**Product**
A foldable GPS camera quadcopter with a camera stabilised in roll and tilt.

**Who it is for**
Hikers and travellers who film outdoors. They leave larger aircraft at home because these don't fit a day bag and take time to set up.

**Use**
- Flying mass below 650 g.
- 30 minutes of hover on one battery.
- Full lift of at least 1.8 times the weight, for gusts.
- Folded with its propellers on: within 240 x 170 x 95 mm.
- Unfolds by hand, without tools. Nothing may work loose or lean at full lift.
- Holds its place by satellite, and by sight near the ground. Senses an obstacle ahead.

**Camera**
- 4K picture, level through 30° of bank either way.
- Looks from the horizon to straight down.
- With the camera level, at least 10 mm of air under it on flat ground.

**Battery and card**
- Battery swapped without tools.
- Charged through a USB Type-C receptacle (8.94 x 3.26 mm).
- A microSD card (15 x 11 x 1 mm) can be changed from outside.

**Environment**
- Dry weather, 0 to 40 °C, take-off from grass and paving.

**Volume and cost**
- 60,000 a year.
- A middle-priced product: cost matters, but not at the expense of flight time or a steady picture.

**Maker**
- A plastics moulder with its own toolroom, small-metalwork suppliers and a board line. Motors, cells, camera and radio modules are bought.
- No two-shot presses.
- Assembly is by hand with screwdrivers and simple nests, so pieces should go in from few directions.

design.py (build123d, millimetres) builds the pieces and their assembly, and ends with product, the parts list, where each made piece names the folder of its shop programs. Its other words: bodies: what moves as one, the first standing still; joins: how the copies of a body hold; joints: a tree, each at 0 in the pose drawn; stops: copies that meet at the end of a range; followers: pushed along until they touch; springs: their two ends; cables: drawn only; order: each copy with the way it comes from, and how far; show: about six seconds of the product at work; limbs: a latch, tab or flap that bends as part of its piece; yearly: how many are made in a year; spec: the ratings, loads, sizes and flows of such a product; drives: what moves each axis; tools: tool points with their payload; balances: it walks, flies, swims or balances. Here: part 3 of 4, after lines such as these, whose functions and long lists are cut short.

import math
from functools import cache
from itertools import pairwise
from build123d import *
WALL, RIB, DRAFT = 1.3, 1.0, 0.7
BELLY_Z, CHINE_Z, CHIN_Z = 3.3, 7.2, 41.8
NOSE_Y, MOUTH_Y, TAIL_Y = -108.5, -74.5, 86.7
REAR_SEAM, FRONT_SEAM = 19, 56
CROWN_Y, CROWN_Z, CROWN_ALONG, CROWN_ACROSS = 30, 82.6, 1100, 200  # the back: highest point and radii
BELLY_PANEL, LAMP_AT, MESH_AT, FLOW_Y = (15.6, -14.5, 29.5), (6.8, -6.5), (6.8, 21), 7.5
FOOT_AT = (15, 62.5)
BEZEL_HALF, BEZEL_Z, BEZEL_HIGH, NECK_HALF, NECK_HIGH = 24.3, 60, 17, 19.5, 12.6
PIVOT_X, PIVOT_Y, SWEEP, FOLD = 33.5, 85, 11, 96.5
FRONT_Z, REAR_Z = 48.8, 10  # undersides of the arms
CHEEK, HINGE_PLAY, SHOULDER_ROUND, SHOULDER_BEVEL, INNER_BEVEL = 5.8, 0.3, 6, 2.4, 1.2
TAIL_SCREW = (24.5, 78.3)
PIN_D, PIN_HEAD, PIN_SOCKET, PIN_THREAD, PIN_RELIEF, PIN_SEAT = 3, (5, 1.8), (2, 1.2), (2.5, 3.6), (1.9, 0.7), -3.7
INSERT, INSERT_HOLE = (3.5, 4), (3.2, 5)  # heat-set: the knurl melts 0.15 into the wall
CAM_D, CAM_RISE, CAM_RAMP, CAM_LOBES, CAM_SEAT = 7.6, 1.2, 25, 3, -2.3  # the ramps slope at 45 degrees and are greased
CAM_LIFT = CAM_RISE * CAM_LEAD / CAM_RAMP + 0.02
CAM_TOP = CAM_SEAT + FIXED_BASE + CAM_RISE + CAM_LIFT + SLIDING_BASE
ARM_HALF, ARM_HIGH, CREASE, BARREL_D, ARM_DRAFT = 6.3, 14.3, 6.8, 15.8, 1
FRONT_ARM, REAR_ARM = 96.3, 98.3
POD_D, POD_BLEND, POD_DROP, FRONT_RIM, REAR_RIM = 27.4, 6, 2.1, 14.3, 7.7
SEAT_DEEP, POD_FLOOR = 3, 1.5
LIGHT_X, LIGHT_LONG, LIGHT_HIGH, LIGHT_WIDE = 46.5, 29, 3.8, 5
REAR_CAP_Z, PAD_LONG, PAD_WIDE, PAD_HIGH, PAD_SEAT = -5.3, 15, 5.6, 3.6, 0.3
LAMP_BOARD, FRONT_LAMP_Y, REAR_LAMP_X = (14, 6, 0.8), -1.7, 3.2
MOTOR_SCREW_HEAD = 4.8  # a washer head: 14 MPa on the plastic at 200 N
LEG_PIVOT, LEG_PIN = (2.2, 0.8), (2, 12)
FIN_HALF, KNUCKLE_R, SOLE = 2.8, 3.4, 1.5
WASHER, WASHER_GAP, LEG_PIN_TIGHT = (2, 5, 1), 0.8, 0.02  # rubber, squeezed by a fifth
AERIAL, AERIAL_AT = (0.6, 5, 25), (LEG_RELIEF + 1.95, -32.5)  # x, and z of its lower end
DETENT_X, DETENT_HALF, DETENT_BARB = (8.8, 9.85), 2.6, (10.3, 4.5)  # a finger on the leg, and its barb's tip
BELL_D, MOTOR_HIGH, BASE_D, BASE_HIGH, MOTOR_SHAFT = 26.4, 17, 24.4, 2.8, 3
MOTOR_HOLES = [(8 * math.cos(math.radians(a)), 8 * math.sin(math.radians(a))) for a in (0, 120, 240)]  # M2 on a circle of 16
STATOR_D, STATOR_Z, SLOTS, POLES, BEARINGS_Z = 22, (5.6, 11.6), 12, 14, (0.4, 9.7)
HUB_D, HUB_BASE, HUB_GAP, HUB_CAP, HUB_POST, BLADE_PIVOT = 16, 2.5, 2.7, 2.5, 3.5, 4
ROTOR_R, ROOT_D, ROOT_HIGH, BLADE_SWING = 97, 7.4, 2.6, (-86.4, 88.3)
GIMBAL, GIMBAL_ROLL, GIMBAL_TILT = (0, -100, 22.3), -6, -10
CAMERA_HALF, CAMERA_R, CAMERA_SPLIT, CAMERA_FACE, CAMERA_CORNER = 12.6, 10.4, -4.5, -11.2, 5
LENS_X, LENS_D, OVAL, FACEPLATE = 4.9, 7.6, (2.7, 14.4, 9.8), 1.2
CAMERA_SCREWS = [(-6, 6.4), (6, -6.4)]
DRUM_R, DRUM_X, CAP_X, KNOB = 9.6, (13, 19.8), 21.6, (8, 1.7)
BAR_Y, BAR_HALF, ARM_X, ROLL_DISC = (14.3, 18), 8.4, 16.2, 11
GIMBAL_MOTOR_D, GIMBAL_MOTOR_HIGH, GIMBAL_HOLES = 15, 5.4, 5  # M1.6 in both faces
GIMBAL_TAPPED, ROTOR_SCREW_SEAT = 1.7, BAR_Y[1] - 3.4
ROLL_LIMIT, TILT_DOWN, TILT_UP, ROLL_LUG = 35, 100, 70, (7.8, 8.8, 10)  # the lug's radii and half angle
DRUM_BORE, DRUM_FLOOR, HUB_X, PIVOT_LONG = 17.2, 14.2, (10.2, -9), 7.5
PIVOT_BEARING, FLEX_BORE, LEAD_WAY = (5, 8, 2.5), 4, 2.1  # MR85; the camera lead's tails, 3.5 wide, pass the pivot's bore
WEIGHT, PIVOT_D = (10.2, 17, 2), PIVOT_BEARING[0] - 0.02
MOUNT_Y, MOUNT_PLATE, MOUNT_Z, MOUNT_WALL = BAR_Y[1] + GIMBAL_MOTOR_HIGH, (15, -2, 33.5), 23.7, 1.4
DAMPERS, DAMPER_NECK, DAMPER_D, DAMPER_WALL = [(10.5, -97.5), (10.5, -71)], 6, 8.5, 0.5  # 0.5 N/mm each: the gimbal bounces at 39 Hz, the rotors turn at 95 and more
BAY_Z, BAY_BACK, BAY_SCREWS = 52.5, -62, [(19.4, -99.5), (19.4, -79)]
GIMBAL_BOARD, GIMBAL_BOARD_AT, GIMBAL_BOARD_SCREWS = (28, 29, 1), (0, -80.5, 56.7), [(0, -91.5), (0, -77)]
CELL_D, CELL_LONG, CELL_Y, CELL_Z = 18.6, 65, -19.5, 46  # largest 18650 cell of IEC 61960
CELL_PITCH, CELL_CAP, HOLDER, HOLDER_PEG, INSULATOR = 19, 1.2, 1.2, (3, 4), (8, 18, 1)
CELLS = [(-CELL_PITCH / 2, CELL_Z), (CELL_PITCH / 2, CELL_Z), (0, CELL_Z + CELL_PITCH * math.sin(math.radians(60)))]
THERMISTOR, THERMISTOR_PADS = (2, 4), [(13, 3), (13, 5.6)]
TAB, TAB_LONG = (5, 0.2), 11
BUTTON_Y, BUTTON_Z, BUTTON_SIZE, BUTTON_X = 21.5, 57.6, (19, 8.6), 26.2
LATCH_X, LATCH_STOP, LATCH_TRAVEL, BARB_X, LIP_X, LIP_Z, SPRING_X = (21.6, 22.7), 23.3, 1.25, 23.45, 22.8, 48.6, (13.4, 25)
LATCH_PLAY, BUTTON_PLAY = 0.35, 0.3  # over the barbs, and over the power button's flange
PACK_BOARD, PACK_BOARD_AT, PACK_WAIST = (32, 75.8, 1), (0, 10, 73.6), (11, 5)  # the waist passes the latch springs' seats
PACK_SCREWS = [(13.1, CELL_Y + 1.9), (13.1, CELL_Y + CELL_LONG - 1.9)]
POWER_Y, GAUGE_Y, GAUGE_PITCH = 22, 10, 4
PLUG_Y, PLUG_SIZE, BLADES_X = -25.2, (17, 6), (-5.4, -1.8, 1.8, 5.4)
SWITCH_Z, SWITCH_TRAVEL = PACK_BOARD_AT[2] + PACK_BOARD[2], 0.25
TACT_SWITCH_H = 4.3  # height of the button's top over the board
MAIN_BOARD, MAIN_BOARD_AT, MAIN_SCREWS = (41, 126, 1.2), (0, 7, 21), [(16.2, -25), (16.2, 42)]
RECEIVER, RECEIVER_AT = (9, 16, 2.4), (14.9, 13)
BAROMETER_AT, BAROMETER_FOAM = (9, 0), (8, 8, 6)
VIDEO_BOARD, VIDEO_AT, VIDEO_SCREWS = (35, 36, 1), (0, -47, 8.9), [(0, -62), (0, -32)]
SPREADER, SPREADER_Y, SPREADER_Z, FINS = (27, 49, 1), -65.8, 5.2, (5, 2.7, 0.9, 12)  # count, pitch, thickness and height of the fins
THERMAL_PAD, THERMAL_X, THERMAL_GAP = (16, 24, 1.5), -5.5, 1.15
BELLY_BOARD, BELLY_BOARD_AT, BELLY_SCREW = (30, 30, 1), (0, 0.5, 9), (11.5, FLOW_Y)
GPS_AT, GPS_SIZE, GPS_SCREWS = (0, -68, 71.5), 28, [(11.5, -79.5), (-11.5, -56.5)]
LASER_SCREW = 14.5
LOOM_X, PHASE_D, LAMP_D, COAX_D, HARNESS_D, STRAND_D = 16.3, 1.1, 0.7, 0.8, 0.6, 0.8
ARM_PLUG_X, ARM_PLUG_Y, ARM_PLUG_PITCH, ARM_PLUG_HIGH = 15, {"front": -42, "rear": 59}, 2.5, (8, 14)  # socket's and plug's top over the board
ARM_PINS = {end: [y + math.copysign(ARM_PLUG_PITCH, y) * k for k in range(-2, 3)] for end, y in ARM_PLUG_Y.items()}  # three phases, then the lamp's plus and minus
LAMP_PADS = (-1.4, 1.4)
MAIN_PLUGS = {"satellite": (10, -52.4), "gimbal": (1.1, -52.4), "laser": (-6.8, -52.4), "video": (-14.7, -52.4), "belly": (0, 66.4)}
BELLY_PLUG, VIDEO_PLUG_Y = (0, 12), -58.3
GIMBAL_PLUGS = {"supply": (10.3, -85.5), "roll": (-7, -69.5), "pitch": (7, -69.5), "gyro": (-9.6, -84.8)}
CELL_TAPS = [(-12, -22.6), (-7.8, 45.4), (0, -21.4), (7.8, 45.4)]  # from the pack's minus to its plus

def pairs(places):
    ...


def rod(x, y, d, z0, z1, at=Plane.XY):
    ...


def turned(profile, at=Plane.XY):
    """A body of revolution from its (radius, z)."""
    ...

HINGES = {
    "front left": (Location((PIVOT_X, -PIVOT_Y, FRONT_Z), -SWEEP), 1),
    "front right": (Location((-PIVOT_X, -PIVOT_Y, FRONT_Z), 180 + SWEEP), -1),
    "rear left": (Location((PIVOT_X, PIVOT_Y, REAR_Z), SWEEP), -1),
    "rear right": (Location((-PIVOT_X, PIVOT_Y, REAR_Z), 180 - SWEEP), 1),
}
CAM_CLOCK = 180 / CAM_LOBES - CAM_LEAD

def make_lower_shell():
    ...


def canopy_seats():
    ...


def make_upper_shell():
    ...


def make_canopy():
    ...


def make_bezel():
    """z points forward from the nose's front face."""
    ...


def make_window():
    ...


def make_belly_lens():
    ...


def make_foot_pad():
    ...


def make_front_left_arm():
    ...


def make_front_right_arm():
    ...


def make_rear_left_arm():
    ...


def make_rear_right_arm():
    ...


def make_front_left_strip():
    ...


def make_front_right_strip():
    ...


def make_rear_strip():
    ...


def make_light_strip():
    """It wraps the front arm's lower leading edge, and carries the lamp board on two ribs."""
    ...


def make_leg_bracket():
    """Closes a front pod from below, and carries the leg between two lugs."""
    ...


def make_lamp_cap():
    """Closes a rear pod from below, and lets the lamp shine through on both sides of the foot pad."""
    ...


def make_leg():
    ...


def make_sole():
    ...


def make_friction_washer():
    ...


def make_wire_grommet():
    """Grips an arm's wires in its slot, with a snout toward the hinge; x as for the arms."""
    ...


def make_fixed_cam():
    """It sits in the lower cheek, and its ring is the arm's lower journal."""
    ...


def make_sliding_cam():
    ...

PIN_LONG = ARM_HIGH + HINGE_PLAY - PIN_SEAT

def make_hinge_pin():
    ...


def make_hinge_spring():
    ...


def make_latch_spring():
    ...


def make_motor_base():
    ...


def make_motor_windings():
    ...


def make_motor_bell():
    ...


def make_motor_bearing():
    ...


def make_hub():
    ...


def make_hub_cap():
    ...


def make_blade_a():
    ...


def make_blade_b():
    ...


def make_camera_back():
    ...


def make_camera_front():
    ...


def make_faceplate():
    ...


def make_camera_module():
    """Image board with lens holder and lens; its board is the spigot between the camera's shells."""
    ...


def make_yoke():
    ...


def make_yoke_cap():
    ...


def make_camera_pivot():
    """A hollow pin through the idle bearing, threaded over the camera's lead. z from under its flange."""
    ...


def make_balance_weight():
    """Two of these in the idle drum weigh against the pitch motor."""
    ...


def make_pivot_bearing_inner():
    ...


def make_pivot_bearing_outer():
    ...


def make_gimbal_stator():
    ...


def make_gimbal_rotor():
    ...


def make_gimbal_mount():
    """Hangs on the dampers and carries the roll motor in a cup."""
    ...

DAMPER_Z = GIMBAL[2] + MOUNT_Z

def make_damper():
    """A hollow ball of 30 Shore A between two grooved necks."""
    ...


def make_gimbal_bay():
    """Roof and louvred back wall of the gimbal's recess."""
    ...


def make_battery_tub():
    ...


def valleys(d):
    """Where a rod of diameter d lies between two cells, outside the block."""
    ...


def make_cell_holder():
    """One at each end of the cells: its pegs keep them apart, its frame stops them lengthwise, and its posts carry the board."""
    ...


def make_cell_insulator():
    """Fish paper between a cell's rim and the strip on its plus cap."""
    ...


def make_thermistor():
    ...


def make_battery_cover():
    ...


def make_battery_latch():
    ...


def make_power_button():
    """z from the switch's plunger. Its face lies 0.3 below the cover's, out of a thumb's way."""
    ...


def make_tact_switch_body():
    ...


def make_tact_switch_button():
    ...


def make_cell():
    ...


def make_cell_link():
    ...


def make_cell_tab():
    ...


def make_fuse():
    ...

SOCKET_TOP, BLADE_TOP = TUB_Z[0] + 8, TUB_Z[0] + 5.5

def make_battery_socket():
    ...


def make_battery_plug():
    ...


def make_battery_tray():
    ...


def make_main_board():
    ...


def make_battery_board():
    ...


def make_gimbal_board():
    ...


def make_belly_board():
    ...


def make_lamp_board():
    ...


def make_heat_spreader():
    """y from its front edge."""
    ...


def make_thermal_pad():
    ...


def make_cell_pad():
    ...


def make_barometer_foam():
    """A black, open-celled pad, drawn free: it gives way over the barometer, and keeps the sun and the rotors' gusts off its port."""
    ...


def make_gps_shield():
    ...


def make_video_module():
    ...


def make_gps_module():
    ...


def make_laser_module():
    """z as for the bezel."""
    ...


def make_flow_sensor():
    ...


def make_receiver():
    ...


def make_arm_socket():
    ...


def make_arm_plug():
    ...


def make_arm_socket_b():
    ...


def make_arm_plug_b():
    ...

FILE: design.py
def make_aerial():
    with BuildPart() as aerial:
        Box(*AERIAL, align=(Align.CENTER, Align.CENTER, Align.MIN))
    return aerial.part


# Standard parts

def pan_screw(d, long, head, high, point):
    with BuildPart() as screw:
        add(turned([(0, -long), (point[0] / 2, -long), (d / 2, point[1] - long), (d / 2, 0), (head / 2, 0), (head / 2, 0.5 * high), (0.33 * head, high), (0, high)]))
        with BuildSketch(Plane.XY.offset(high)):
            Rectangle(0.55 * head, 0.12 * head)
            Rectangle(0.12 * head, 0.55 * head)
        extrude(amount=-0.5 * high, mode=Mode.SUBTRACT)
    return screw.part


def make_tapping_screw(d, long):
    return pan_screw(d, long, round(1.9 * d, 1), 0.83 * d, (0.2 * d, 0.8 * d))


def make_machine_screw(d, long):
    return pan_screw(d, long, 2 * d, 0.8 * d, (0.75 * d, 0.12 * d))


def make_motor_screw():
    return pan_screw(2, 5, MOTOR_SCREW_HEAD, 1.6, (1.5, 0.25))


def make_insert():
    """Drawn at its pilot's diameter: the knurls that stand 0.15 out of it are left off"""
    with BuildPart() as insert:
        add(rod(0, 0, INSERT_HOLE[0], -INSERT[1], 0))
        Hole(PIN_THREAD[0] / 2)
    return insert.part


def make_leg_pin():
    d, long = LEG_PIN
    with BuildPart() as pin:
        Cylinder(d / 2, long, align=(Align.CENTER, Align.CENTER, Align.MIN))
        chamfer(pin.edges().filter_by(GeomType.CIRCLE), 0.2)
    return pin.part


# Places

UP, DOWN = Location(), Rot(180, 0, 0)  # of a screw's head
ARMS = list(HINGES)
ARM_AT = [place for place, _ in HINGES.values()]
SENSES = [sense for _, sense in HINGES.values()]
ARM_LONG, RIMS = [FRONT_ARM] * 2 + [REAR_ARM] * 2, [FRONT_RIM] * 2 + [REAR_RIM] * 2
POD_AT = [place * Pos(long, 0, 0) for place, long in zip(ARM_AT, ARM_LONG)]
MOTOR_AT = [pod * Pos(0, 0, rim - SEAT_DEEP) for pod, rim in zip(POD_AT, RIMS)]
HUB_AT = [motor * Pos(0, 0, MOTOR_HIGH) for motor in MOTOR_AT]
BLADE_AT = [[hub * Rot(0, 0, turn) * Pos(BLADE_PIVOT, 0, HUB_BASE + (HUB_GAP - ROOT_HIGH) / 2) for turn in (0, 180)] for hub in HUB_AT]
LIGHT_AT = [place * Pos(LIGHT_X, 0, 0) * Rot(0, 0, 90 - 90 * sense) for place, sense in zip(ARM_AT[:2], SENSES)]
LAMP_AT_ARM = [light * Pos(0, FRONT_LAMP_Y, 3.6 + LAMP_BOARD[2]) * DOWN for light in LIGHT_AT] + [pod * Pos(REAR_LAMP_X, 0, LAMP_BOARD[2] - 1.6) * Rot(0, 0, 90) * DOWN for pod in POD_AT[2:]]
LEG_AXIS = [pod * Pos(LEG_PIVOT[0], 0, LEG_PIVOT[1]) * Rot(-90, 0, 0) for pod in POD_AT[:2]]
PAD_AT = [Pos(x, y, BELLY_Z + PAD_SEAT) * Rot(0, 0, 90) for x, y in pairs([FOOT_AT])] + [pod * Pos(0, 0, REAR_CAP_Z + PAD_SEAT) for pod in POD_AT[2:]]
BEZEL_AT = Pos(0, NOSE_Y - 0.1, BEZEL_Z) * Rot(90, 0, 0)
GIMBAL_AT = Location(GIMBAL)
YOKE_AT = GIMBAL_AT * Rot(0, GIMBAL_ROLL, 0)
CAMERA_AT = YOKE_AT * Rot(GIMBAL_TILT, 0, 0)
ROLL_MOTOR = Location(Plane((0, MOUNT_Y, 0), (0, 0, 1), (0, -1, 0)))
PITCH_MOTOR = Location(Plane((DRUM_X[1], 0, 0), (0, 1, 0), (-1, 0, 0)))
IDLE_AT = YOKE_AT * Pos(-DRUM_FLOOR - PIVOT_BEARING[2], 0, 0) * Rot(0, 90, 0)
REARWARD, FORWARD = Rot(-90, 0, 0), Rot(90, 0, 0)  # z along +y, and along -y
OTHER_FLANK = Pos(0, 2 * BUTTON_Y, 0) * Rot(0, 0, 180)
CELL_ENDS = (CELL_Y, CELL_Y + CELL_LONG)
CELL_AT = [Pos(x, CELL_ENDS[end], z) * turn for (x, z), end, turn in zip(CELLS, (0, 1, 0), (REARWARD, FORWARD, REARWARD))]
OTHER_END = Pos(0, sum(CELL_ENDS), 0) * Rot(0, 0, 180)
THERMISTOR_AT = (valleys(THERMISTOR[0])[0][0], THERMISTOR_PADS[0][1] - 9, valleys(THERMISTOR[0])[0][1])
BOARD_TOP = MAIN_BOARD_AT[2] + MAIN_BOARD[2]
ARM_PLUG_AT = [Pos(side * ARM_PLUG_X, y, BOARD_TOP) * Rot(0, 0, 90 - 90 * side) for y in ARM_PLUG_Y.values() for side in (1, -1)]


def on_cell(k, end, toward):
    """A strip on one end of a cell, pointing at an angle from +x."""
    return Pos(CELLS[k][0], CELL_ENDS[end] + TAB[1] * end, CELLS[k][1]) * FORWARD * Rot(0, 0, toward)


if __name__ == "__main__":
    motor_base, windings, bell, motor_bearing = make_motor_base(), make_motor_windings(), make_motor_bell(), make_motor_bearing()
    hub, hub_cap, blade_a, blade_b = make_hub(), make_hub_cap(), make_blade_a(), make_blade_b()
    fixed_cam, sliding_cam, hinge_spring, hinge_pin, insert = make_fixed_cam(), make_sliding_cam(), make_hinge_spring(), make_hinge_pin(), make_insert()
    grommet, arm_socket, arm_plug, arm_socket_b, arm_plug_b = make_wire_grommet(), make_arm_socket(), make_arm_plug(), make_arm_socket_b(), make_arm_plug_b()
    rear_strip, light_strip, lamp_board, lamp_cap, foot_pad = make_rear_strip(), make_light_strip(), make_lamp_board(), make_lamp_cap(), make_foot_pad()
    leg, bracket, sole, leg_pin, washer, aerial = make_leg(), make_leg_bracket(), make_sole(), make_leg_pin(), make_friction_washer(), make_aerial()
    stator, rotor, weight, yoke_cap, damper, belly_lens = make_gimbal_stator(), make_gimbal_rotor(), make_balance_weight(), make_yoke_cap(), make_damper(), make_belly_lens()
    cell, cell_link, holder, insulator, latch, latch_spring = make_cell(), make_cell_link(), make_cell_holder(), make_cell_insulator(), make_battery_latch(), make_latch_spring()
    screw_5, screw_8, camera_screw = make_tapping_screw(1.7, 5), make_tapping_screw(1.7, 8), make_tapping_screw(1.4, 5)
    motor_screw, blade_screw, stator_screw, rotor_screw = make_motor_screw(), make_machine_screw(1.6, 10), make_machine_screw(1.6, 3), make_machine_screw(1.6, 5)
    assembly = Compound(children=[
        Location() * make_lower_shell(),  # Lower shell-1
        Location() * make_upper_shell(),  # Upper shell-1
        Location() * make_canopy(),  # Canopy-1
        BEZEL_AT * make_bezel(),  # Nose bezel-1
        BEZEL_AT * Pos(0, 0, 1.1) * make_window(),  # Laser window-1
        BEZEL_AT * make_laser_module(),  # Laser module-1
        *[BEZEL_AT * Pos(x, 0, -5.5) * DOWN * screw_5 for x in (LASER_SCREW, -LASER_SCREW)],  # Laser screw
        *[Pos(x, y, z - WALL) * DOWN * screw_5 for x, y, z in canopy_seats()],  # Canopy screw
        Location(GPS_AT) * make_gps_module(),  # Satellite module-1
        Location(GPS_AT) * Pos(0, 0, -0.3) * make_gps_shield(),  # Satellite shield-1
        *[Pos(x, y, GPS_AT[2] - 0.3) * DOWN * screw_5 for x, y in GPS_SCREWS],  # Satellite screw
        *[Pos(x, y, BELLY_Z + WALL) * belly_lens for x, y in pairs([LAMP_AT])],  # Belly lens
        Location(BELLY_BOARD_AT) * Pos(0, 0, BELLY_BOARD[2]) * Rot(0, 180, 0) * make_belly_board(),  # Belly board-1
        Pos(0, FLOW_Y, BELLY_BOARD_AT[2]) * make_flow_sensor(),  # Flow sensor-1
        *[Pos(x, y, BELLY_BOARD_AT[2] + BELLY_BOARD[2]) * screw_5 for x, y in pairs([BELLY_SCREW])],  # Belly screw
        Pos(0, SPREADER_Y, SPREADER_Z) * make_heat_spreader(),  # Heat spreader-1
        Pos(THERMAL_X, VIDEO_AT[1], SPREADER_Z + SPREADER[2]) * make_thermal_pad(),  # Thermal pad-1
        Location(VIDEO_AT) * make_video_module(),  # Video module-1
        *[Pos(x, y, VIDEO_AT[2] + VIDEO_BOARD[2]) * screw_5 for x, y in VIDEO_SCREWS],  # Video screw
        Location(MAIN_BOARD_AT) * make_main_board(),  # Main board-1
        Location() * make_battery_plug(),  # Battery plug-1
        Pos(*RECEIVER_AT, BOARD_TOP) * make_receiver(),  # Control receiver-1
        Pos(*BAROMETER_AT, BOARD_TOP) * make_barometer_foam(),  # Barometer foam-1
        *[place * arm_socket for place in ARM_PLUG_AT[1:3]],  # Arm socket
        *[place * arm_plug for place in ARM_PLUG_AT[1:3]],  # Arm plug
        *[place * arm_socket_b for place in ARM_PLUG_AT[::3]],  # Arm socket B
        *[place * arm_plug_b for place in ARM_PLUG_AT[::3]],  # Arm plug B
        Location() * make_battery_tray(),  # Battery tray-1
        *[Pos(x, y, MAIN_BOARD_AT[2] + MAIN_BOARD[2] + 1.3) * screw_8 for x, y in pairs(MAIN_SCREWS)],  # Tray screw
        *[Pos(x, y, REAR_SEAM - 1.5) * DOWN * screw_8 for x, y in pairs([TAIL_SCREW])],  # Tail screw
        *[place * foot_pad for place in PAD_AT],  # Foot pad
        ARM_AT[0] * make_front_left_arm(),  # Front left arm-1
        ARM_AT[1] * make_front_right_arm(),  # Front right arm-1
        ARM_AT[2] * make_rear_left_arm(),  # Rear left arm-1
        ARM_AT[3] * make_rear_right_arm(),  # Rear right arm-1
        ARM_AT[0] * make_front_left_strip(),  # Front left strip-1
        ARM_AT[1] * make_front_right_strip(),  # Front right strip-1
        *[place * rear_strip for place in ARM_AT[2:]],  # Rear strip
        *[place * grommet for place in ARM_AT],  # Wire grommet
        *[place * light_strip for place in LIGHT_AT],  # Light strip
        *[place * lamp_board for place in LAMP_AT_ARM],  # Lamp board
        *[pod * lamp_cap for pod in POD_AT[2:]],  # Lamp cap
        *[place * Rot(0, 0, sense * CAM_CLOCK) * Pos(0, 0, CAM_SEAT) * fixed_cam for place, sense in HINGES.values()],  # Fixed cam
        *[place * Pos(0, 0, CAM_TOP) * DOWN * sliding_cam for place in ARM_AT],  # Sliding cam
        *[place * Pos(0, 0, CAM_TOP) * hinge_spring for place in ARM_AT],  # Hinge spring
        *[place * Pos(0, 0, PIN_SEAT) * hinge_pin for place in ARM_AT],  # Hinge pin
        *[place * Pos(0, 0, ARM_HIGH + HINGE_PLAY) * DOWN * insert for place in ARM_AT],  # Hinge insert
        *[pod * bracket for pod in POD_AT[:2]],  # Leg bracket
        *[pod * leg for pod in POD_AT[:2]],  # Leg
        *[pod * Pos(0, 0, -FRONT_Z) * sole for pod in POD_AT[:2]],  # Sole
        *[pod * Pos(AERIAL_AT[0], 0, AERIAL_AT[1]) * aerial for pod in POD_AT[:2]],  # Aerial
        *[axis * Pos(0, 0, -LEG_PIN[1] / 2) * leg_pin for axis in LEG_AXIS],  # Leg pin
        *[axis * turn * Pos(0, 0, FIN_HALF + (WASHER_GAP - WASHER[2]) / 2) * washer for axis in LEG_AXIS for turn in (UP, DOWN)],  # Friction washer
        *[place * motor_base for place in MOTOR_AT],  # Motor base
        *[place * windings for place in MOTOR_AT],  # Motor windings
        *[place * Pos(0, 0, z) * motor_bearing for place in MOTOR_AT for z in BEARINGS_Z],  # Motor bearing
        *[place * bell for place in MOTOR_AT],  # Motor bell
        *[place * Pos(x, y, -POD_FLOOR - 1.3) * DOWN * motor_screw for place in MOTOR_AT for x, y in MOTOR_HOLES],  # Motor screw
        *[place * hub for place in HUB_AT],  # Hub
        *[place * Pos(0, 0, HUB_BASE + HUB_GAP) * hub_cap for place in HUB_AT],  # Hub cap
        *[place * blade_a for place in BLADE_AT[0] + BLADE_AT[3]],  # Blade A
        *[place * blade_b for place in BLADE_AT[1] + BLADE_AT[2]],  # Blade B
        *[place * Pos(x, 0, HUB_BASE + HUB_GAP + HUB_CAP - 1.3) * blade_screw for place in HUB_AT for x in (BLADE_PIVOT, -BLADE_PIVOT)],  # Blade screw
        Location() * make_gimbal_bay(),  # Gimbal bay-1
        *[Pos(x, y, BAY_Z + WALL) * screw_5 for x, y in pairs(BAY_SCREWS)],  # Bay screw
        Location(GIMBAL_BOARD_AT) * make_gimbal_board(),  # Gimbal board-1
        *[Pos(x, y, GIMBAL_BOARD_AT[2] + GIMBAL_BOARD[2]) * screw_5 for x, y in GIMBAL_BOARD_SCREWS],  # Gimbal board screw
        *[Pos(x, y, DAMPER_Z) * damper for x, y in pairs(DAMPERS)],  # Damper
        GIMBAL_AT * make_gimbal_mount(),  # Gimbal mount-1
        GIMBAL_AT * ROLL_MOTOR * stator,  # Roll stator-1
        YOKE_AT * ROLL_MOTOR * rotor,  # Roll rotor-1
        *[GIMBAL_AT * Pos(0, MOUNT_Y + MOUNT_WALL, z) * REARWARD * stator_screw for z in (GIMBAL_HOLES, -GIMBAL_HOLES)],  # Stator screw
        *[YOKE_AT * Pos(0, ROTOR_SCREW_SEAT, z) * FORWARD * rotor_screw for z in (GIMBAL_HOLES, -GIMBAL_HOLES)],  # Rotor screw
        YOKE_AT * make_yoke(),  # Yoke-1
        *[YOKE_AT * Rot(0, turn, 0) * yoke_cap for turn in (0, 180)],  # Yoke cap
        YOKE_AT * PITCH_MOTOR * stator,  # Pitch stator-1
        CAMERA_AT * PITCH_MOTOR * rotor,  # Pitch rotor-1
        IDLE_AT * make_pivot_bearing_outer(),  # Pivot bearing outer-1
        IDLE_AT * make_pivot_bearing_inner(),  # Pivot bearing inner-1
        *[YOKE_AT * Pos(-DRUM_FLOOR - k * WEIGHT[2], 0, 0) * Rot(0, 90, 0) * weight for k in (1, 2)],  # Balance weight
        IDLE_AT * make_camera_pivot(),  # Camera pivot-1
        CAMERA_AT * make_camera_back(),  # Camera back-1
        CAMERA_AT * make_camera_front(),  # Camera front-1
        CAMERA_AT * make_camera_module(),  # Camera module-1
        CAMERA_AT * Pos(0, CAMERA_FACE + FACEPLATE, 0) * FORWARD * make_faceplate(),  # Faceplate-1
        *[CAMERA_AT * Pos(x, CAMERA_SPLIT + 1.7, z) * REARWARD * camera_screw for x, z in CAMERA_SCREWS],  # Camera screw
        Location() * make_battery_tub(),  # Battery tub-1
        Location() * make_battery_cover(),  # Battery cover-1
        Location() * make_battery_socket(),  # Battery socket-1
        *[place * cell for place in CELL_AT],  # Cell
        *[place * Pos(0, 0, CELL_LONG - CELL_CAP) * insulator for place in CELL_AT],  # Cell insulator
        *[end * holder for end in (Location(), OTHER_END)],  # Cell holder
        Location(THERMISTOR_AT) * REARWARD * make_thermistor(),  # Cell thermistor-1
        *[place * cell_link for place in (on_cell(0, 1, 0), on_cell(1, 0, 120))],  # Cell link
        on_cell(0, 0, 60) * make_cell_tab(),  # Cell tab-1
        on_cell(2, 1, 60) * make_fuse(),  # Fuse-1
        Pos(0, PACK_BOARD_AT[1], PACK_BOARD_AT[2] - 3) * make_cell_pad(),  # Cell pad-1
        Location(PACK_BOARD_AT) * make_battery_board(),  # Battery board-1
        *[Pos(x, y, SWITCH_Z) * screw_5 for x, y in pairs(PACK_SCREWS)],  # Battery screw
        Pos(0, POWER_Y, SWITCH_Z) * make_tact_switch_body(),  # Power switch-1
        Pos(0, POWER_Y, SWITCH_Z) * make_tact_switch_button(),  # Switch plunger-1
        Pos(0, POWER_Y, SWITCH_Z + TACT_SWITCH_H) * make_power_button(),  # Power button-1
        *[side * latch for side in (Location(), OTHER_FLANK)],  # Battery latch
        *[side * Pos(SPRING_X[0], BUTTON_Y, BUTTON_Z) * Rot(0, 90, 0) * latch_spring for side in (Location(), OTHER_FLANK)],  # Latch spring
    ])


# The product

GREY, DARK, BLACK = "#8e9092 paint", "#3a3c3e plastic", "black plastic"
MOTOR = "brushless outrunner motor 2206, 1050 KV, 11.1 V 5 A, shaft 3"
GIMBAL_MOTOR = "brushless gimbal motor 1103 with Hall angle sensor and stop peg, 24 ohm, 5 V 0.2 A"
CONNECTOR = "four-blade battery connector 25 A"
SWITCH = "tactile switch 6 x 6 x 4.3, surface mount, 3.5 N"
ARM_CONNECTOR = "keyed and latched five-way connector, pitch 2.5, 6.5 A (Molex Nano-Fit)"
PIVOT = "miniature ball bearing MR85, 5 x 8 x 2.5"


def made(name, material, finish, folder=None):
    return {name: {"folder": folder or name.lower().replace(" ", "_"), "material": material, "finish": finish}}


def bought(name, what, material=None, finish=None, grams=None, **more):
    return {name: {"bought": what, **({"material": material, "finish": finish, "grams": grams} if material else {}), **more}}


def tapped(d, pitch, places, z0, z1):
    return [{"male": False, "d": d, "pitch": pitch, "from": [x, y, z0], "to": [x, y, z1]} for x, y in places]


PIECES = {}
for entry in [
    *[made(name, "ABS", GREY) for name in ("Lower shell", "Upper shell", "Canopy", "Nose bezel", "Battery latch", "Power button", "Camera front", "Camera back", "Yoke cap")],
    *[made(name, "PC-ABS", GREY) for name in ("Front left arm", "Front right arm", "Rear left arm", "Rear right arm", "Front left strip", "Front right strip", "Rear strip", "Leg", "Yoke")],
    made("Battery cover", "PC-ABS V0", GREY), made("Battery tub", "PC-ABS V0", DARK), made("Cell holder", "PC-ABS V0", DARK),
    made("Battery tray", "ABS", DARK), made("Gimbal bay", "ABS", BLACK), made("Gimbal mount", "PC-ABS", BLACK), made("Leg bracket", "PC-ABS", DARK),
    made("Laser window", "PC", "#45484b plastic"), made("Light strip", "PC", "#64676a plastic"), made("Lamp cap", "PC", "#4c4f52 plastic"), made("Belly lens", "PC", "clear"), made("Faceplate", "PC", DARK),
    *[made(name, "PA6-GF30", BLACK) for name in ("Hub", "Hub cap", "Blade A", "Blade B")],
    made("Fixed cam", "acetal (POM)", "white plastic", "hinge_cam"), made("Sliding cam", "acetal (POM)", "white plastic"),
    made("Foot pad", "rubber EPDM", "black rubber"), made("Sole", "rubber EPDM", "black rubber"), made("Damper", "silicone", "black rubber"),
    made("Friction washer", "rubber EPDM", "black rubber"), made("Wire grommet", "rubber EPDM", "black rubber"),
    made("Thermal pad", "silicone", "light blue rubber"), made("Cell pad", "foam", "black rubber"), made("Barometer foam", "foam", "black rubber"), made("Cell insulator", "card", "#5f7f6a plastic"),
    made("Hinge spring", "spring steel", "steel"), made("Latch spring", "spring steel", "steel"), made("Camera pivot", "brass C260", "brass"),
    {"Hinge pin": {"folder": "hinge_pin", "material": "cold-heading steel C10C", "finish": "zinc steel",
                   "threads": [{"male": True, "d": PIN_THREAD[0], "pitch": 0.45, "from": [0, 0, PIN_LONG + PIN_RELIEF[1]], "to": [0, 0, PIN_LONG + PIN_THREAD[1]]}]}},
    made("Balance weight", "steel DC01", "zinc steel"), made("Heat spreader", "aluminium 6063-T6", "aluminium"), made("Satellite shield", "nickel silver", "nickel"),
    made("Cell link", "copper", "copper"), made("Cell tab", "copper", "copper"),
    *[made(name, "FR4", "green") for name in ("Main board", "Battery board", "Gimbal board", "Belly board", "Lamp board")],
    bought("Motor base", MOTOR, "aluminium", "black anodised", 3.2, threads=tapped(2, 0.4, MOTOR_HOLES, 0, BASE_HIGH)),
    bought("Motor windings", MOTOR, "copper on silicon steel", "copper", 12.5),
    bought("Motor bearing", MOTOR, "bearing steel", "steel", 0.4),
    bought("Motor bell", MOTOR, "aluminium and steel", "aluminium", 11.5, threads=tapped(1.6, 0.35, pairs([(BLADE_PIVOT, 0)]), MOTOR_HIGH, MOTOR_HIGH - 3.2)),
    *[bought(f"{axis} stator", GIMBAL_MOTOR, "aluminium and copper", "black anodised", 2.4, threads=tapped(1.6, 0.35, pairs([(GIMBAL_HOLES, 0)]), 0, GIMBAL_TAPPED)) for axis in ("Roll", "Pitch")],
    *[bought(f"{axis} rotor", GIMBAL_MOTOR, "steel", "black anodised", 2.8, threads=tapped(1.6, 0.35, pairs([(GIMBAL_HOLES, 0)]), GIMBAL_MOTOR_HIGH, GIMBAL_MOTOR_HIGH - GIMBAL_TAPPED)) for axis in ("Roll", "Pitch")],
    bought("Pivot bearing outer", PIVOT, "bearing steel", "steel", 0.22), bought("Pivot bearing inner", PIVOT, "bearing steel", "steel", 0.13),
    bought("Camera module", "4K camera module with f/2.15 100 degree lens, inertial sensor and forked micro-coaxial lead, 3.3 V 0.3 A", "glass and FR4", "#15122a plastic", 4),
    bought("Video module", "5 GHz video link and recorder module with microSD socket, 5 V 0.6 A", "FR4 and steel", "nickel", 12),
    bought("Control receiver", "2.4 GHz remote control transceiver module with U.FL socket, 3.3 V 0.1 A", "FR4 and steel", "nickel", 0.8),
    bought("Satellite module", "GPS/GLONASS receiver module with 18 mm patch aerial and compass, 3.3 V 50 mA", "ceramic and FR4", "#c9a283 plastic", 9),
    bought("Laser module", "laser distance sensor module, 5 V 80 mA", "PC and FR4", BLACK, 4),
    bought("Flow sensor", "optical flow sensor with lens, 3.3 V 10 mA", "PC", BLACK, 0.4),
    bought("Aerial", "printed dual-band dipole aerial 5 x 25 with coaxial lead and U.FL plug", "FR4", BLACK, 0.3),
    bought("Cell", "CELL 18650 lithium-ion 3.7 V 3500 mAh, 10 A continuous, 20 A for seconds", "steel", "#3f7f5f plastic", 48),
    bought("Cell thermistor", "NTC bead 10k with leads", "epoxy", BLACK, 0.05),
    bought("Fuse", "strap fuse 25 A 32 V with weldable tabs", "nickel", "nickel", 0.15),
    bought("Battery plug", f"{CONNECTOR}, plug", "PA6 and brass", BLACK, 2.6), bought("Battery socket", f"{CONNECTOR}, socket", "PA6 and brass", BLACK, 1.8),
    *[bought(f"Arm {half}", f"{ARM_CONNECTOR}, key A, {half}", "PA6 and brass", BLACK, 0.6) for half in ("socket", "plug")],
    *[bought(f"Arm {half} B", f"{ARM_CONNECTOR}, key B, {half}", "PA6 and brass", "white plastic", 0.6) for half in ("socket", "plug")],
    bought("Power switch", SWITCH, "pa6", BLACK, 0.25), bought("Switch plunger", SWITCH, "pom", "grey plastic", 0.025),
    *[bought(f"{use} screw", "TAPPING 1.7x5") for use in ("Laser", "Canopy", "Satellite", "Belly", "Video", "Bay", "Gimbal board", "Battery")],
    *[bought(f"{use} screw", "TAPPING 1.7x8") for use in ("Tray", "Tail")],
    bought("Camera screw", "TAPPING 1.4x5"),
    bought("Hinge insert", "heat-set insert M2.5 x 4, knurl 3.5, pilot and hole 3.2", "brass", "brass", 0.11, threads=tapped(PIN_THREAD[0], 0.45, [(0, 0)], 0, -INSERT[1])),
    # The machine screws and the hinge pins are locked by a dry nylon patch: liquid compounds crack PC and ABS. The patch is left off
    bought("Motor screw", "washer-head cross-recess screw M2x5 with nylon patch, head 4.8", "steel", "zinc steel", 0.28, threads=[{"male": True, "d": 2, "pitch": 0.4, "from": [0, 0, 0], "to": [0, 0, -5]}]),
    bought("Blade screw", "ISO7045 M1.6x10"), bought("Stator screw", "ISO7045 M1.6x3"), bought("Rotor screw", "ISO7045 M1.6x5"),
    bought("Leg pin", "dowel pin 2 x 12, knurled to 2.2 at one end", "stainless steel", "steel", 0.3),  # the knurl that grips the lug is drawn plain
]:
    PIECES |= entry


def copies(name, *numbers):
    return [f"{name}-{n}" for n in numbers or (1,)]


def share(name, k, each):
    """The copies that belong to arm k."""
    return copies(name, *range(k * each + 1, (k + 1) * each + 1))


def spot(place, x=0, y=0, z=0):
    return [round(v, 3) for v in (place * Pos(x, y, z)).position]


def way(place, x=0, y=0, z=0):
    return [round(v, 5) for v in (place * Pos(x, y, z)).position - place.position]


def put(what, side, travel):
    return {"put": [what] if isinstance(what, str) else what, "from": list(side), "travel": travel}


def group(name, first, *steps):
    return {"group": name, "steps": [{"put": [first]}, *steps]}


def lead(d, colour, *runs):
    """A cable along runs of (body, corner, corner, ...), with every corner rounded."""
    corners = [(body, Vector(*p)) for body, *points in runs for p in points]
    ways = [(b - a).normalized() for (_, a), (_, b) in pairwise(corners)]
    longs = [(b - a).length for (_, a), (_, b) in pairwise(corners)]
    halves = [0, *(math.tan(math.radians(a.get_angle(b)) / 2) for a, b in pairwise(ways)), 0]
    through = [(*corners[0], ways[0])]
    for k, (body, corner) in list(enumerate(corners))[1:-1]:
        radius = min(5.3 * d if d < PHASE_D / 2 else max(5.8, 4 * d), *(0.96 * longs[n] / (halves[n] + halves[n + 1]) for n in (k - 1, k) if halves[n] + halves[n + 1]))
        run = radius * halves[k]
        through += [(body, corner - ways[k - 1] * run, ways[k - 1]), (body, corner + ways[k] * run, ways[k])] if run > 0.4 * d else [(body, corner, (ways[k - 1] + ways[k]).normalized())]
    through.append((*corners[-1], ways[-1]))
    return {"d": d, "finish": f"{colour} rubber", "through": [[body, [round(v, 3) for v in p], [round(v, 4) for v in t]] for body, p, t in through]}


ABOVE, BELOW, AHEAD, BEHIND = (0, 0, 1), (0, 0, -1), (0, -1, 0), (0, 1, 0)
BODIES, JOINS, JOINTS, STOPS, FOLLOWERS, SPRINGS, DRIVES, CABLES, ARM_STEPS, LIMBS = {"frame": ["Lower shell-1"]}, [], [], [], [], [], [], [], [], []
ARM_SOCKETS, ARM_PLUGS = ([f"Arm {half} B-1", *copies(f"Arm {half}", 1, 2), f"Arm {half} B-2"] for half in ("socket", "plug"))

for k, name in enumerate(ARMS):
    n, front, place, sense, length, side = k + 1, k < 2, ARM_AT[k], SENSES[k], ARM_LONG[k], 1 - 2 * (k % 2)
    spin = -1 if k in (0, 3) else 1
    link, body, rotor, cam = f"{name.capitalize()} arm-1", f"{name} arm", f"{name} rotor", f"{name} cam"
    cover = f"{name.capitalize()} strip-1" if front else f"Rear strip-{k - 1}"
    blades, screws = copies("Blade A" if spin < 0 else "Blade B", *((1, 2) if front else (3, 4))), share("Motor screw", k, 3)
    bearings, washers = share("Motor bearing", k, 2), share("Friction washer", k, 2)
    BODIES[body] = [link, cover, f"Wire grommet-{n}", f"Lamp board-{n}", f"Hinge spring-{n}", f"Motor base-{n}", f"Motor windings-{n}", *bearings, *screws]
    BODIES[body] += [f"Light strip-{n}", f"Leg bracket-{n}", f"Leg pin-{n}", *washers] if front else [f"Lamp cap-{k - 1}", f"Foot pad-{n}"]
    BODIES[cam] = [f"Sliding cam-{n}"]
    BODIES[rotor] = [f"Motor bell-{n}", f"Hub-{n}", f"Hub cap-{n}", *share("Blade screw", k, 2)]
    lens = f"Light strip-{n}" if front else f"Lamp cap-{k - 1}"
    JOINS += [
        [cover, link, "weld"],  # ultrasonic
        [f"Hinge insert-{n}", "Upper shell-1", "press"],  # with a hot tip
        [ARM_SOCKETS[k], "Main board-1", "solder"], [ARM_PLUGS[k], ARM_SOCKETS[k], "press"],  # the latch's barb is left off
        [f"Wire grommet-{n}", link, "glue"], [f"Lamp board-{n}", lens, "glue"], [lens, link, "glue"] if front else [f"Foot pad-{n}", lens, "glue"],
    ]
    JOINTS += [
        {"name": body, "type": "hinge", "on": "frame", "moves": body, "at": spot(place), "axis": [0, 0, sense], "range": [0, FOLD], "holds_by": [f"Sliding cam-{n}", f"Fixed cam-{n}"], "lifted": True},
        {"name": cam, "type": "slide", "on": body, "moves": cam, "at": spot(place, z=CAM_TOP), "axis": [0, 0, 1], "range": [0, CAM_RISE - CAM_LIFT + 0.02]},
        {"name": rotor, "type": "hinge", "on": body, "moves": rotor, "at": spot(HUB_AT[k]), "axis": [0, 0, spin]},
    ]
    for m, (piece, pivot) in enumerate(zip(blades, BLADE_AT[k]), 1):
        BODIES[f"{name} blade {m}"] = [piece]
        JOINTS.append({"name": f"{name} blade {m}", "type": "hinge", "on": rotor, "moves": f"{name} blade {m}", "at": spot(pivot), "axis": [0, 0, spin], "range": list(BLADE_SWING), "holds_by": "load"})
        STOPS += [{"joint": f"{name} blade {m}", "at": angle, "between": [piece, f"Hub-{n}"]} for angle in BLADE_SWING]
    STOPS += [{"joint": body, "at": angle, "between": [link, "Lower shell-1"]} for angle in (0, FOLD)]
    FOLLOWERS.append({"joint": cam, "between": [f"Sliding cam-{n}", f"Fixed cam-{n}"], "toward": -1})
    SPRINGS.append({"copy": f"Hinge spring-{n}", "from": [cam, spot(place, z=CAM_TOP)], "to": [body, spot(place, z=ARM_HIGH - WALL)]})
    DRIVES.append({"joint": rotor, "by": [f"Motor windings-{n}", f"Motor bell-{n}"], "rated": 0.035, "peak": 0.04, "speed": 51000})

    steps = [put([f"Motor base-{n}", f"Motor windings-{n}", *bearings, f"Motor bell-{n}"], ABOVE, 15), put(screws[0], BELOW, 20), put(f"Wire grommet-{n}", BELOW, 15)]
    if front:
        leg, pin_way = f"{name} leg", way(LEG_AXIS[k], z=1)
        BODIES[leg] = [f"Leg-{n}", f"Sole-{n}", f"Aerial-{n}"]
        JOINS += [[f"Sole-{n}", f"Leg-{n}", "glue"], [f"Aerial-{n}", f"Leg-{n}", "glue"], [f"Leg pin-{n}", f"Leg bracket-{n}", "press"], [lens, cover, "glue"]]
        JOINTS.append({"name": leg, "type": "hinge", "on": body, "moves": leg, "at": spot(LEG_AXIS[k]), "axis": pin_way, "range": [0, 90], "holds_by": [washers[0], f"Leg-{n}"], "lifted": True})
        LIMBS.append({"name": f"{leg} detent", "of": f"Leg-{n}", "box": [[DETENT_X[0] - 0.2, -DETENT_HALF - 0.2, -POD_DROP], [DETENT_BARB[0] + 0.2, DETENT_HALF + 0.2, DETENT_BARB[1] + 1]],
                      "at": spot(POD_AT[k], sum(DETENT_X) / 2, 0, -POD_DROP), "axis": way(POD_AT[k], y=-1), "range": [0, 3.3]})
        FOLLOWERS.append({"joint": f"{leg} detent", "between": [f"{leg} detent", f"Leg bracket-{n}"], "toward": -1})
        STOPS += [{"joint": leg, "at": 0, "between": [f"Leg-{n}", f"Leg bracket-{n}"]}, {"joint": leg, "at": 90, "between": [f"Leg-{n}", cover]}]
        ARM_STEPS += [group(leg, f"Leg-{n}", put(f"Aerial-{n}", ABOVE, 50), put(f"Sole-{n}", BELOW, 5)),
                      group(f"{name} foot", f"Leg bracket-{n}", put(f"@{leg}", BELOW, 12), put(washers, ABOVE, 16), put(f"Leg pin-{n}", pin_way, 22))]
    ARM_STEPS.append(group(f"{name} lamp", lens, put(f"Lamp board-{n}", ABOVE, 10), *[put(f"Foot pad-{n}", BELOW, 5)] * (not front)))
    closers = [f"@{name} lamp", cover, f"@{name} foot"] if front else [cover, f"@{name} lamp"]
    steps += [put(f"Hinge spring-{n}", BELOW, 16), put(f"Sliding cam-{n}", BELOW, 10), *[put(closer, BELOW, 20) for closer in closers], put(screws[1:], BELOW, 25)]
    # The pin stands on a peg of the assembly nest and holds the arm upright; the spring is shut into the arm, and lifts it by 0.8 until the pin is screwed home.
    ARM_STEPS += [group(body, link, *steps), put(f"Hinge pin-{n}", BELOW, 28), put(f"Fixed cam-{n}", ABOVE, 24), put(f"@{body}", ABOVE, 30)]

    # The arm's wires lie one above the other round the hinge tube, leave it toward the flank, and end in one plug.
    def on_arm(*points):
        return (body, *[spot(place, x, sense * y, z) for x, y, z in points])

    def round_hinge(z):
        return (32, 2.4, z), (25, 0, z), (13.8, 0, z), (9.8, 1.4, z), (-0.3, 7.1, z)

    def over_bay(z):
        return (side * 23, -82.8, FRONT_Z + z + 2.7), (side * LOOM_X, -86.6, FRONT_Z + z + 2.8)

    def into_fuselage(z, y):
        x, top = side * ARM_PLUG_X, BOARD_TOP + ARM_PLUG_HIGH[1]
        if front:
            return "frame", *over_bay(z), (side * LOOM_X, y, FRONT_Z + z + 2.8), (x, y, top)
        return "frame", (side * LOOM_X, 85.6, REAR_Z + z), (x, 67.6 + z, REAR_Z + z), (x, 67.6 + z, top + 2 + z), (x, y, top + 2 + z), (x, y, top)

    pins, seat, duct = ARM_PINS["front" if front else "rear"], RIMS[k] - SEAT_DEEP, 7.4 if front else 2
    for y, z, pin, colour in zip((-1.3, 0, 1.3), (8.6, 7.3, 6), pins, ("black", "red", "yellow")):
        CABLES.append(lead(PHASE_D, colour, on_arm((length - 9.6, y, seat + STATOR_Z[0] - 1.4), (length - 9.6, y, duct), (length - 20, y, duct), (length - 40, 2.4, z), *round_hinge(z)), into_fuselage(z, pin)))
    for y, z, pin, colour in zip(LAMP_PADS, (4.9, 4.1), pins[3:], ("red", "black")):
        pad = length + REAR_LAMP_X + y
        start = [(x, FRONT_LAMP_Y - y, h) for x, h in ((LIGHT_X, 4.4), (LIGHT_X, 7.2), (38, 7.2))] if front else [(pad, 0, -0.8), (pad, 0, duct), (length - 7, 1.9 * y, duct), (length - 20, 1.9 * y, duct), (length - 40, y - 1, z)]
        CABLES.append(lead(LAMP_D, colour, on_arm(*start, *round_hinge(z)), into_fuselage(z, pin)))
    if front:
        x, y = RECEIVER_AT[0], RECEIVER_AT[1] + 2 - RECEIVER[1] / 2
        to_radio = [(11, -56.5, 27), (11, y - 10, 27), (x, y, 27), (x, y, BOARD_TOP + 2)] if side > 0 else [(-8, VIDEO_PLUG_Y, 22), (-8, VIDEO_PLUG_Y, VIDEO_AT[2] + VIDEO_BOARD[2])]
        CABLES.append(lead(COAX_D, "grey", (leg, *[spot(POD_AT[k], u, 0, z) for u, z in ((AERIAL_AT[0], AERIAL_AT[1] + AERIAL[2]), (AERIAL_AT[0], -5.5), (5.6, -1.5))]),
                           on_arm((length + 5.6, 0, 6), (length - 3, 0, 6), (length - 12, 2.2, 6.3), (length - 36, 3.5, 6.3), (50, 3.5, 3.1), *round_hinge(3.1)),
                           ("frame", *over_bay(3.1), (side * LOOM_X, -56.5, FRONT_Z + 5.9), *to_radio)))

WEIGHTS = copies("Balance weight", 1, 2)
BODIES |= {
    "yoke": ["Yoke-1", *WEIGHTS, *copies("Yoke cap", 1, 2), "Roll rotor-1", *copies("Rotor screw", 1, 2), "Pitch stator-1", "Pivot bearing outer-1"],
    "camera": ["Camera back-1", "Camera front-1", "Camera module-1", "Faceplate-1", *copies("Camera screw", 1, 2), "Pitch rotor-1", "Camera pivot-1", "Pivot bearing inner-1"],
    "battery": ["Battery tub-1", "Battery cover-1", "Battery socket-1", *copies("Cell", 1, 2, 3), *copies("Cell link", 1, 2), "Cell tab-1", "Fuse-1", "Cell pad-1", "Battery board-1",
                *copies("Cell holder", 1, 2), *copies("Cell insulator", 1, 2, 3), "Cell thermistor-1", *copies("Battery screw", 1, 2, 3, 4), "Power switch-1", *copies("Latch spring", 1, 2)],
    "left latch": ["Battery latch-1"], "right latch": ["Battery latch-2"], "power button": ["Power button-1"], "switch": ["Switch plunger-1"],
}
JOINS += [
    *[[pad, "Lower shell-1", "glue"] for pad in (*copies("Foot pad", 1, 2), *copies("Belly lens", 1, 2))], ["Laser window-1", "Nose bezel-1", "glue"],
    ["Flow sensor-1", "Belly board-1", "solder"], ["Battery plug-1", "Main board-1", "solder"], ["Power switch-1", "Battery board-1", "solder"], ["Control receiver-1", "Main board-1", "solder"],
    *[[cap, "Yoke-1", "glue"] for cap in copies("Yoke cap", 1, 2)], ["Pitch stator-1", "Yoke cap-1", "glue"], ["Pivot bearing outer-1", "Yoke-1", "glue"],
    *[[weight, "Yoke-1", "glue"] for weight in WEIGHTS], ["Pitch rotor-1", "Camera back-1", "glue"], ["Camera pivot-1", "Camera back-1", "glue"], ["Faceplate-1", "Camera front-1", "glue"],
    ["Battery cover-1", "Battery tub-1", "weld"],  # ultrasonic
    ["Barometer foam-1", "Main board-1", "glue"],  # by a ring of adhesive at its rim, which leaves the port open
    ["Thermal pad-1", "Heat spreader-1", "glue"],  # it clings by its own tack until the video module squeezes it
    ["Battery socket-1", "Battery tub-1", "glue"], *[[cell, "Battery tub-1", "glue"] for cell in copies("Cell", 1, 2)],
    *[[f"Cell-{n}", piece, "glue"] for n in (1, 2, 3) for piece in (f"Cell insulator-{n}", "Cell holder-2" if n == 2 else "Cell holder-1")],
    ["Cell thermistor-1", "Cell-3", "glue"], ["Cell pad-1", "Battery board-1", "glue"],
    *[[strip, f"Cell-{n}", "weld"] for strip, n in (("Cell link-1", 1), ("Cell link-1", 2), ("Cell link-2", 2), ("Cell link-2", 3), ("Cell tab-1", 1), ("Fuse-1", 3))],
]
ROLL_RANGE, TILT_RANGE = [-ROLL_LIMIT - GIMBAL_ROLL, ROLL_LIMIT - GIMBAL_ROLL], [GIMBAL_TILT - TILT_DOWN, GIMBAL_TILT + TILT_UP]
RELEASED = {"left latch": LATCH_TRAVEL, "right latch": LATCH_TRAVEL}
JOINTS += [
    {"name": "gimbal roll", "type": "hinge", "on": "frame", "moves": "yoke", "at": list(GIMBAL), "axis": [0, 1, 0], "range": ROLL_RANGE},
    {"name": "gimbal tilt", "type": "hinge", "on": "yoke", "moves": "camera", "at": list(GIMBAL), "axis": way(YOKE_AT, x=-1), "range": TILT_RANGE},
    {"name": "battery", "type": "slide", "on": "frame", "moves": "battery", "at": [0, BUTTON_Y, BUTTON_Z], "axis": [0, 0, 1], "range": [0, 50], "comes_out": True, "after": RELEASED,
     "holds_by": ["Battery latch-1", "Upper shell-1"]},
    {"name": "power button", "type": "slide", "on": "battery", "moves": "power button", "at": [0, POWER_Y, CROWN_Z], "axis": [0, 0, -1], "range": [-BUTTON_PLAY, SWITCH_TRAVEL], "holds_by": "hand"},
    {"name": "switch", "type": "slide", "on": "battery", "moves": "switch", "at": [0, POWER_Y, SWITCH_Z], "axis": [0, 0, -1], "range": [0, SWITCH_TRAVEL], "holds_by": ["Switch plunger-1", "Power switch-1"]},
]
FOLLOWERS.append({"joint": "switch", "between": ["Switch plunger-1", "Power button-1"], "toward": -1})
STOPS += [{"joint": "battery", "at": 0, "between": ["Battery tub-1", "Battery tray-1"]}, {"joint": "switch", "at": SWITCH_TRAVEL, "between": ["Switch plunger-1", "Power switch-1"]},
          {"joint": "power button", "at": SWITCH_TRAVEL, "between": ["Power button-1", "Switch plunger-1"]},
          {"joint": "power button", "at": -BUTTON_PLAY, "between": ["Power button-1", "Battery cover-1"]}]
STOPS += [{"joint": "gimbal roll", "at": at, "between": ["Yoke-1", "Gimbal mount-1"]} for at in ROLL_RANGE]
STOPS += [{"joint": "gimbal tilt", "at": at, "between": ["Pitch rotor-1", "Yoke-1"]} for at in TILT_RANGE]
for n, (latch, side) in enumerate((("left latch", 1), ("right latch", -1)), 1):
    JOINTS.append({"name": latch, "type": "slide", "on": "battery", "moves": latch, "at": [side * BUTTON_X, BUTTON_Y, BUTTON_Z], "axis": [-side, 0, 0], "range": [0, LATCH_TRAVEL]})
    STOPS += [{"joint": latch, "at": at, "between": [f"Battery latch-{n}", shell]} for at, shell in ((0, "Battery cover-1"), (LATCH_TRAVEL, "Battery tub-1"))]
    SPRINGS.append({"copy": f"Latch spring-{n}", "from": ["battery", [side * SPRING_X[0], BUTTON_Y, BUTTON_Z]], "to": [latch, [side * SPRING_X[1], BUTTON_Y, BUTTON_Z]]})
DRIVES += [{"joint": f"gimbal {axis}", "by": [f"{motor} stator-1", f"{motor} rotor-1"], "rated": 0.001, "peak": 0.0019, "speed": 120} for axis, motor in (("roll", "Roll"), ("tilt", "Pitch"))]

# Supply. VBAT: three 18650 cells in series, 11.1 V 3.5 Ah, through a 25 A fuse, the battery board's switch in the plus lead and the four-blade connector; 6 A in hover, 19 A peak.
#   The USB-C charger feeds the cells through the same switch and shunt. A thermistor between the cells locks out charging above 45 C, and calls for a landing at 60 C.
#   +5V: step-down converter on the main board, 2 A: video module 0.6 A, gimbal board 0.6 A, laser module 0.1 A, belly board 0.1 A, lamps 0.1 A.
#   +3V3: regulators on the main, gimbal and belly boards, 0.3 A: controllers, inertial sensors, barometer, control receiver, satellite module, flow sensor.
# Rotor motors: 9.1 mN m an ampere, so 4.7 A at the peak torque. Four bridges of six transistors on the main board, sensorless, each limited to 5 A by its own shunt;
#   three 24 AWG wires and the lamp's two pass each arm's hinge and end in one keyed plug on top of the board. Key A (front right, rear left) has the phases on pins 1 to 3,
#   key B (front left, rear right) on pins 5 to 3, so no plug enters its neighbour's socket.
# Gimbal motors: two three-phase drivers on the gimbal board; one six-core lead each, with the angle signal. The pitch motor's lies in the yoke's open channel and passes the roll axis in a loop.
# Camera: a forked lead through the hollow pivot, the yoke's other channel and a like loop: 24 cores to the video module, and the inertial sensor's six to the gimbal board.
# Radio: the left leg's aerial is plugged to the control receiver (sticks, return home, motor stop), the right leg's to the video module.
# Satellite, laser, gimbal, video and belly harnesses: keyed plugs on top of the main board, ahead of or behind the battery tray. The satellite's is long enough to lay the top beside the aircraft.
#   Each core joins pins of the same number: 1 is plus (red), 2 is ground (black).
# Stop: the hand controller disarms the motors; the power button on the battery opens its switch, which cuts every drive. There are no brakes and no fans.
GIMBAL_TOP, GROOVE_Y, CHANNEL_X, LOOP_X, RISER_Y = GIMBAL_BOARD_AT[2] + GIMBAL_BOARD[2], BAR_Y[1] - 0.5, DRUM_X[1] - 0.8, ROLL_DISC + 2, BAY_BACK - 2.8


def round_yoke(side, y, z):
    """Along a channel of the yoke and its groove, and out backward."""
    return "yoke", *[spot(YOKE_AT, side * u, v, z) for u, v in ((CHANNEL_X, y), (CHANNEL_X, GROOVE_Y), (LOOP_X, GROOVE_Y), (LOOP_X, MOUNT_Y))]


def to_gimbal_board(plug, x, o, *loop):
    """Up through the slot in the bay's roof, and over to the socket."""
    px, py = GIMBAL_PLUGS[plug]
    return "frame", *loop, (x + o, RISER_Y, 40), (x + o, RISER_Y, GIMBAL_TOP + 4), (px + o, py - 1, GIMBAL_TOP + 4), (px + o, py, GIMBAL_TOP)


def camera_strand(z, end):
    # The lead's 30 cores are drawn as four strands, and a motor's six as two
    return lead(STRAND_D, "black", ("camera", *[spot(CAMERA_AT, x, y, z) for x, y in ((-4, -3), (-4, 0), (-8, 0))]), round_yoke(-1, 0, z), end)


def harness(plug, cores, *way, start=None):
    """Wires side by side at a pitch of 1, along the (y, z) of way and down into their socket on the main board, whose pin 1 lies toward +x."""
    x, y = MAIN_PLUGS[plug]
    offsets = [k - (cores - 1) / 2 for k in range(cores)]
    return [lead(HARNESS_D, colour, ("frame", *(start(o) if start else ()), *[(x - o, v, z) for v, z in (*way, (y, way[-1][1]), (y, BOARD_TOP))]))
            for o, colour in zip(offsets, ("red", "black", "white", "yellow", "green", "blue"))]


def from_gimbal_board(o):
    """Pin 1 lies toward the nose; the cores cross one above the other."""
    x, y = GIMBAL_PLUGS["supply"]
    return (x, y + o, GIMBAL_TOP), (x, y + o, GIMBAL_TOP + 7 - o)


def from_belly_board(o):
    """Pin 1 lies toward -x; the cores take half a turn under the main board."""
    x, y = BELLY_PLUG
    return (x + o, y, BELLY_BOARD_AT[2] + BELLY_BOARD[2]), (x + o, y, 17), (x, 43, 14.5 + o)


def cell_tap(k, d, colour, *points):
    """Soldered to a strip, and from above to the battery board."""
    return lead(d, colour, ("battery", *points, (*CELL_TAPS[k], PACK_BOARD_AT[2])))


CABLES += [
    *[camera_strand(z, ("frame", (-11, RISER_Y - 1.5, 24 + z), (3, RISER_Y - 1.5, 22 + z), (7.5 + z, RISER_Y - 1.5, 10.7), (7.5 + z, VIDEO_AT[1] - 14, 10.7))) for z in (-1.2, -0.4, 0.4)],
    camera_strand(1.2, to_gimbal_board("gyro", -4, 0, (-12, RISER_Y, 26))),
    *[lead(STRAND_D, "grey", round_yoke(1, GIMBAL_MOTOR_D / 2 - 0.2, o), to_gimbal_board("pitch", 4, -o, (12, RISER_Y, 24 + o))) for o in (-0.4, 0.4)],
    *[lead(STRAND_D, "grey", to_gimbal_board("roll", 0, o, (o, GIMBAL[1] + MOUNT_Y, GIMBAL[2]), (o, RISER_Y - 4, GIMBAL[2]))) for o in (-0.4, 0.4)],
    *harness("satellite", 6, (GPS_AT[1] + 10.5, GPS_AT[2] + 2.5), (-51, GPS_AT[2] + 2.5), (-51, 66), (-36, 66), (-36, 31), (-44, 31), (-44, 60)),
    *harness("laser", 4, (NOSE_Y + 9.4, BEZEL_Z + 3.6)),
    *harness("gimbal", 4, (-70, GIMBAL_TOP + 7), start=from_gimbal_board),
    *harness("video", 4, (VIDEO_PLUG_Y, VIDEO_AT[2] + 4), (VIDEO_PLUG_Y, 36)),
    *harness("belly", 6, (74, 12), (74, 36), start=from_belly_board),
    *[lead(d, colour, ("battery", (x, PLUG_Y, SOCKET_TOP), (x, PLUG_Y, PACK_BOARD_AT[2]))) for x, d, colour in zip(BLADES_X, (2, 0.8, 0.8, 2), ("black", "white", "blue", "red"))],
    cell_tap(0, 1.8, "black", (-7.6, CELL_Y - 1.1, 49), (-7.6, CELL_Y - 2.8, 56)),
    cell_tap(1, 0.8, "white", *[(x, CELL_ENDS[1] + 0.6, z) for x, z in ((-4.5, CELL_Z), (-4.5, 65))]),
    cell_tap(2, 0.8, "blue", (4.6, CELL_Y - 0.6, 54.3)),
    cell_tap(3, 1.8, "red", (3.5, CELL_ENDS[1] + 1.1, 68.5)),
    *[lead(0.4, "black", ("battery", (THERMISTOR_AT[0] + o, THERMISTOR_AT[1] + THERMISTOR[1] / 2, THERMISTOR_AT[2]), (x - 2, y, THERMISTOR_AT[2] + 1.5), (x, y, PACK_BOARD_AT[2])))
      for o, (x, y) in zip((0.4, 0), THERMISTOR_PADS)],
]

LEFT, RIGHT, FACING = way(YOKE_AT, x=1), way(YOKE_AT, x=-1), way(CAMERA_AT, y=-1)
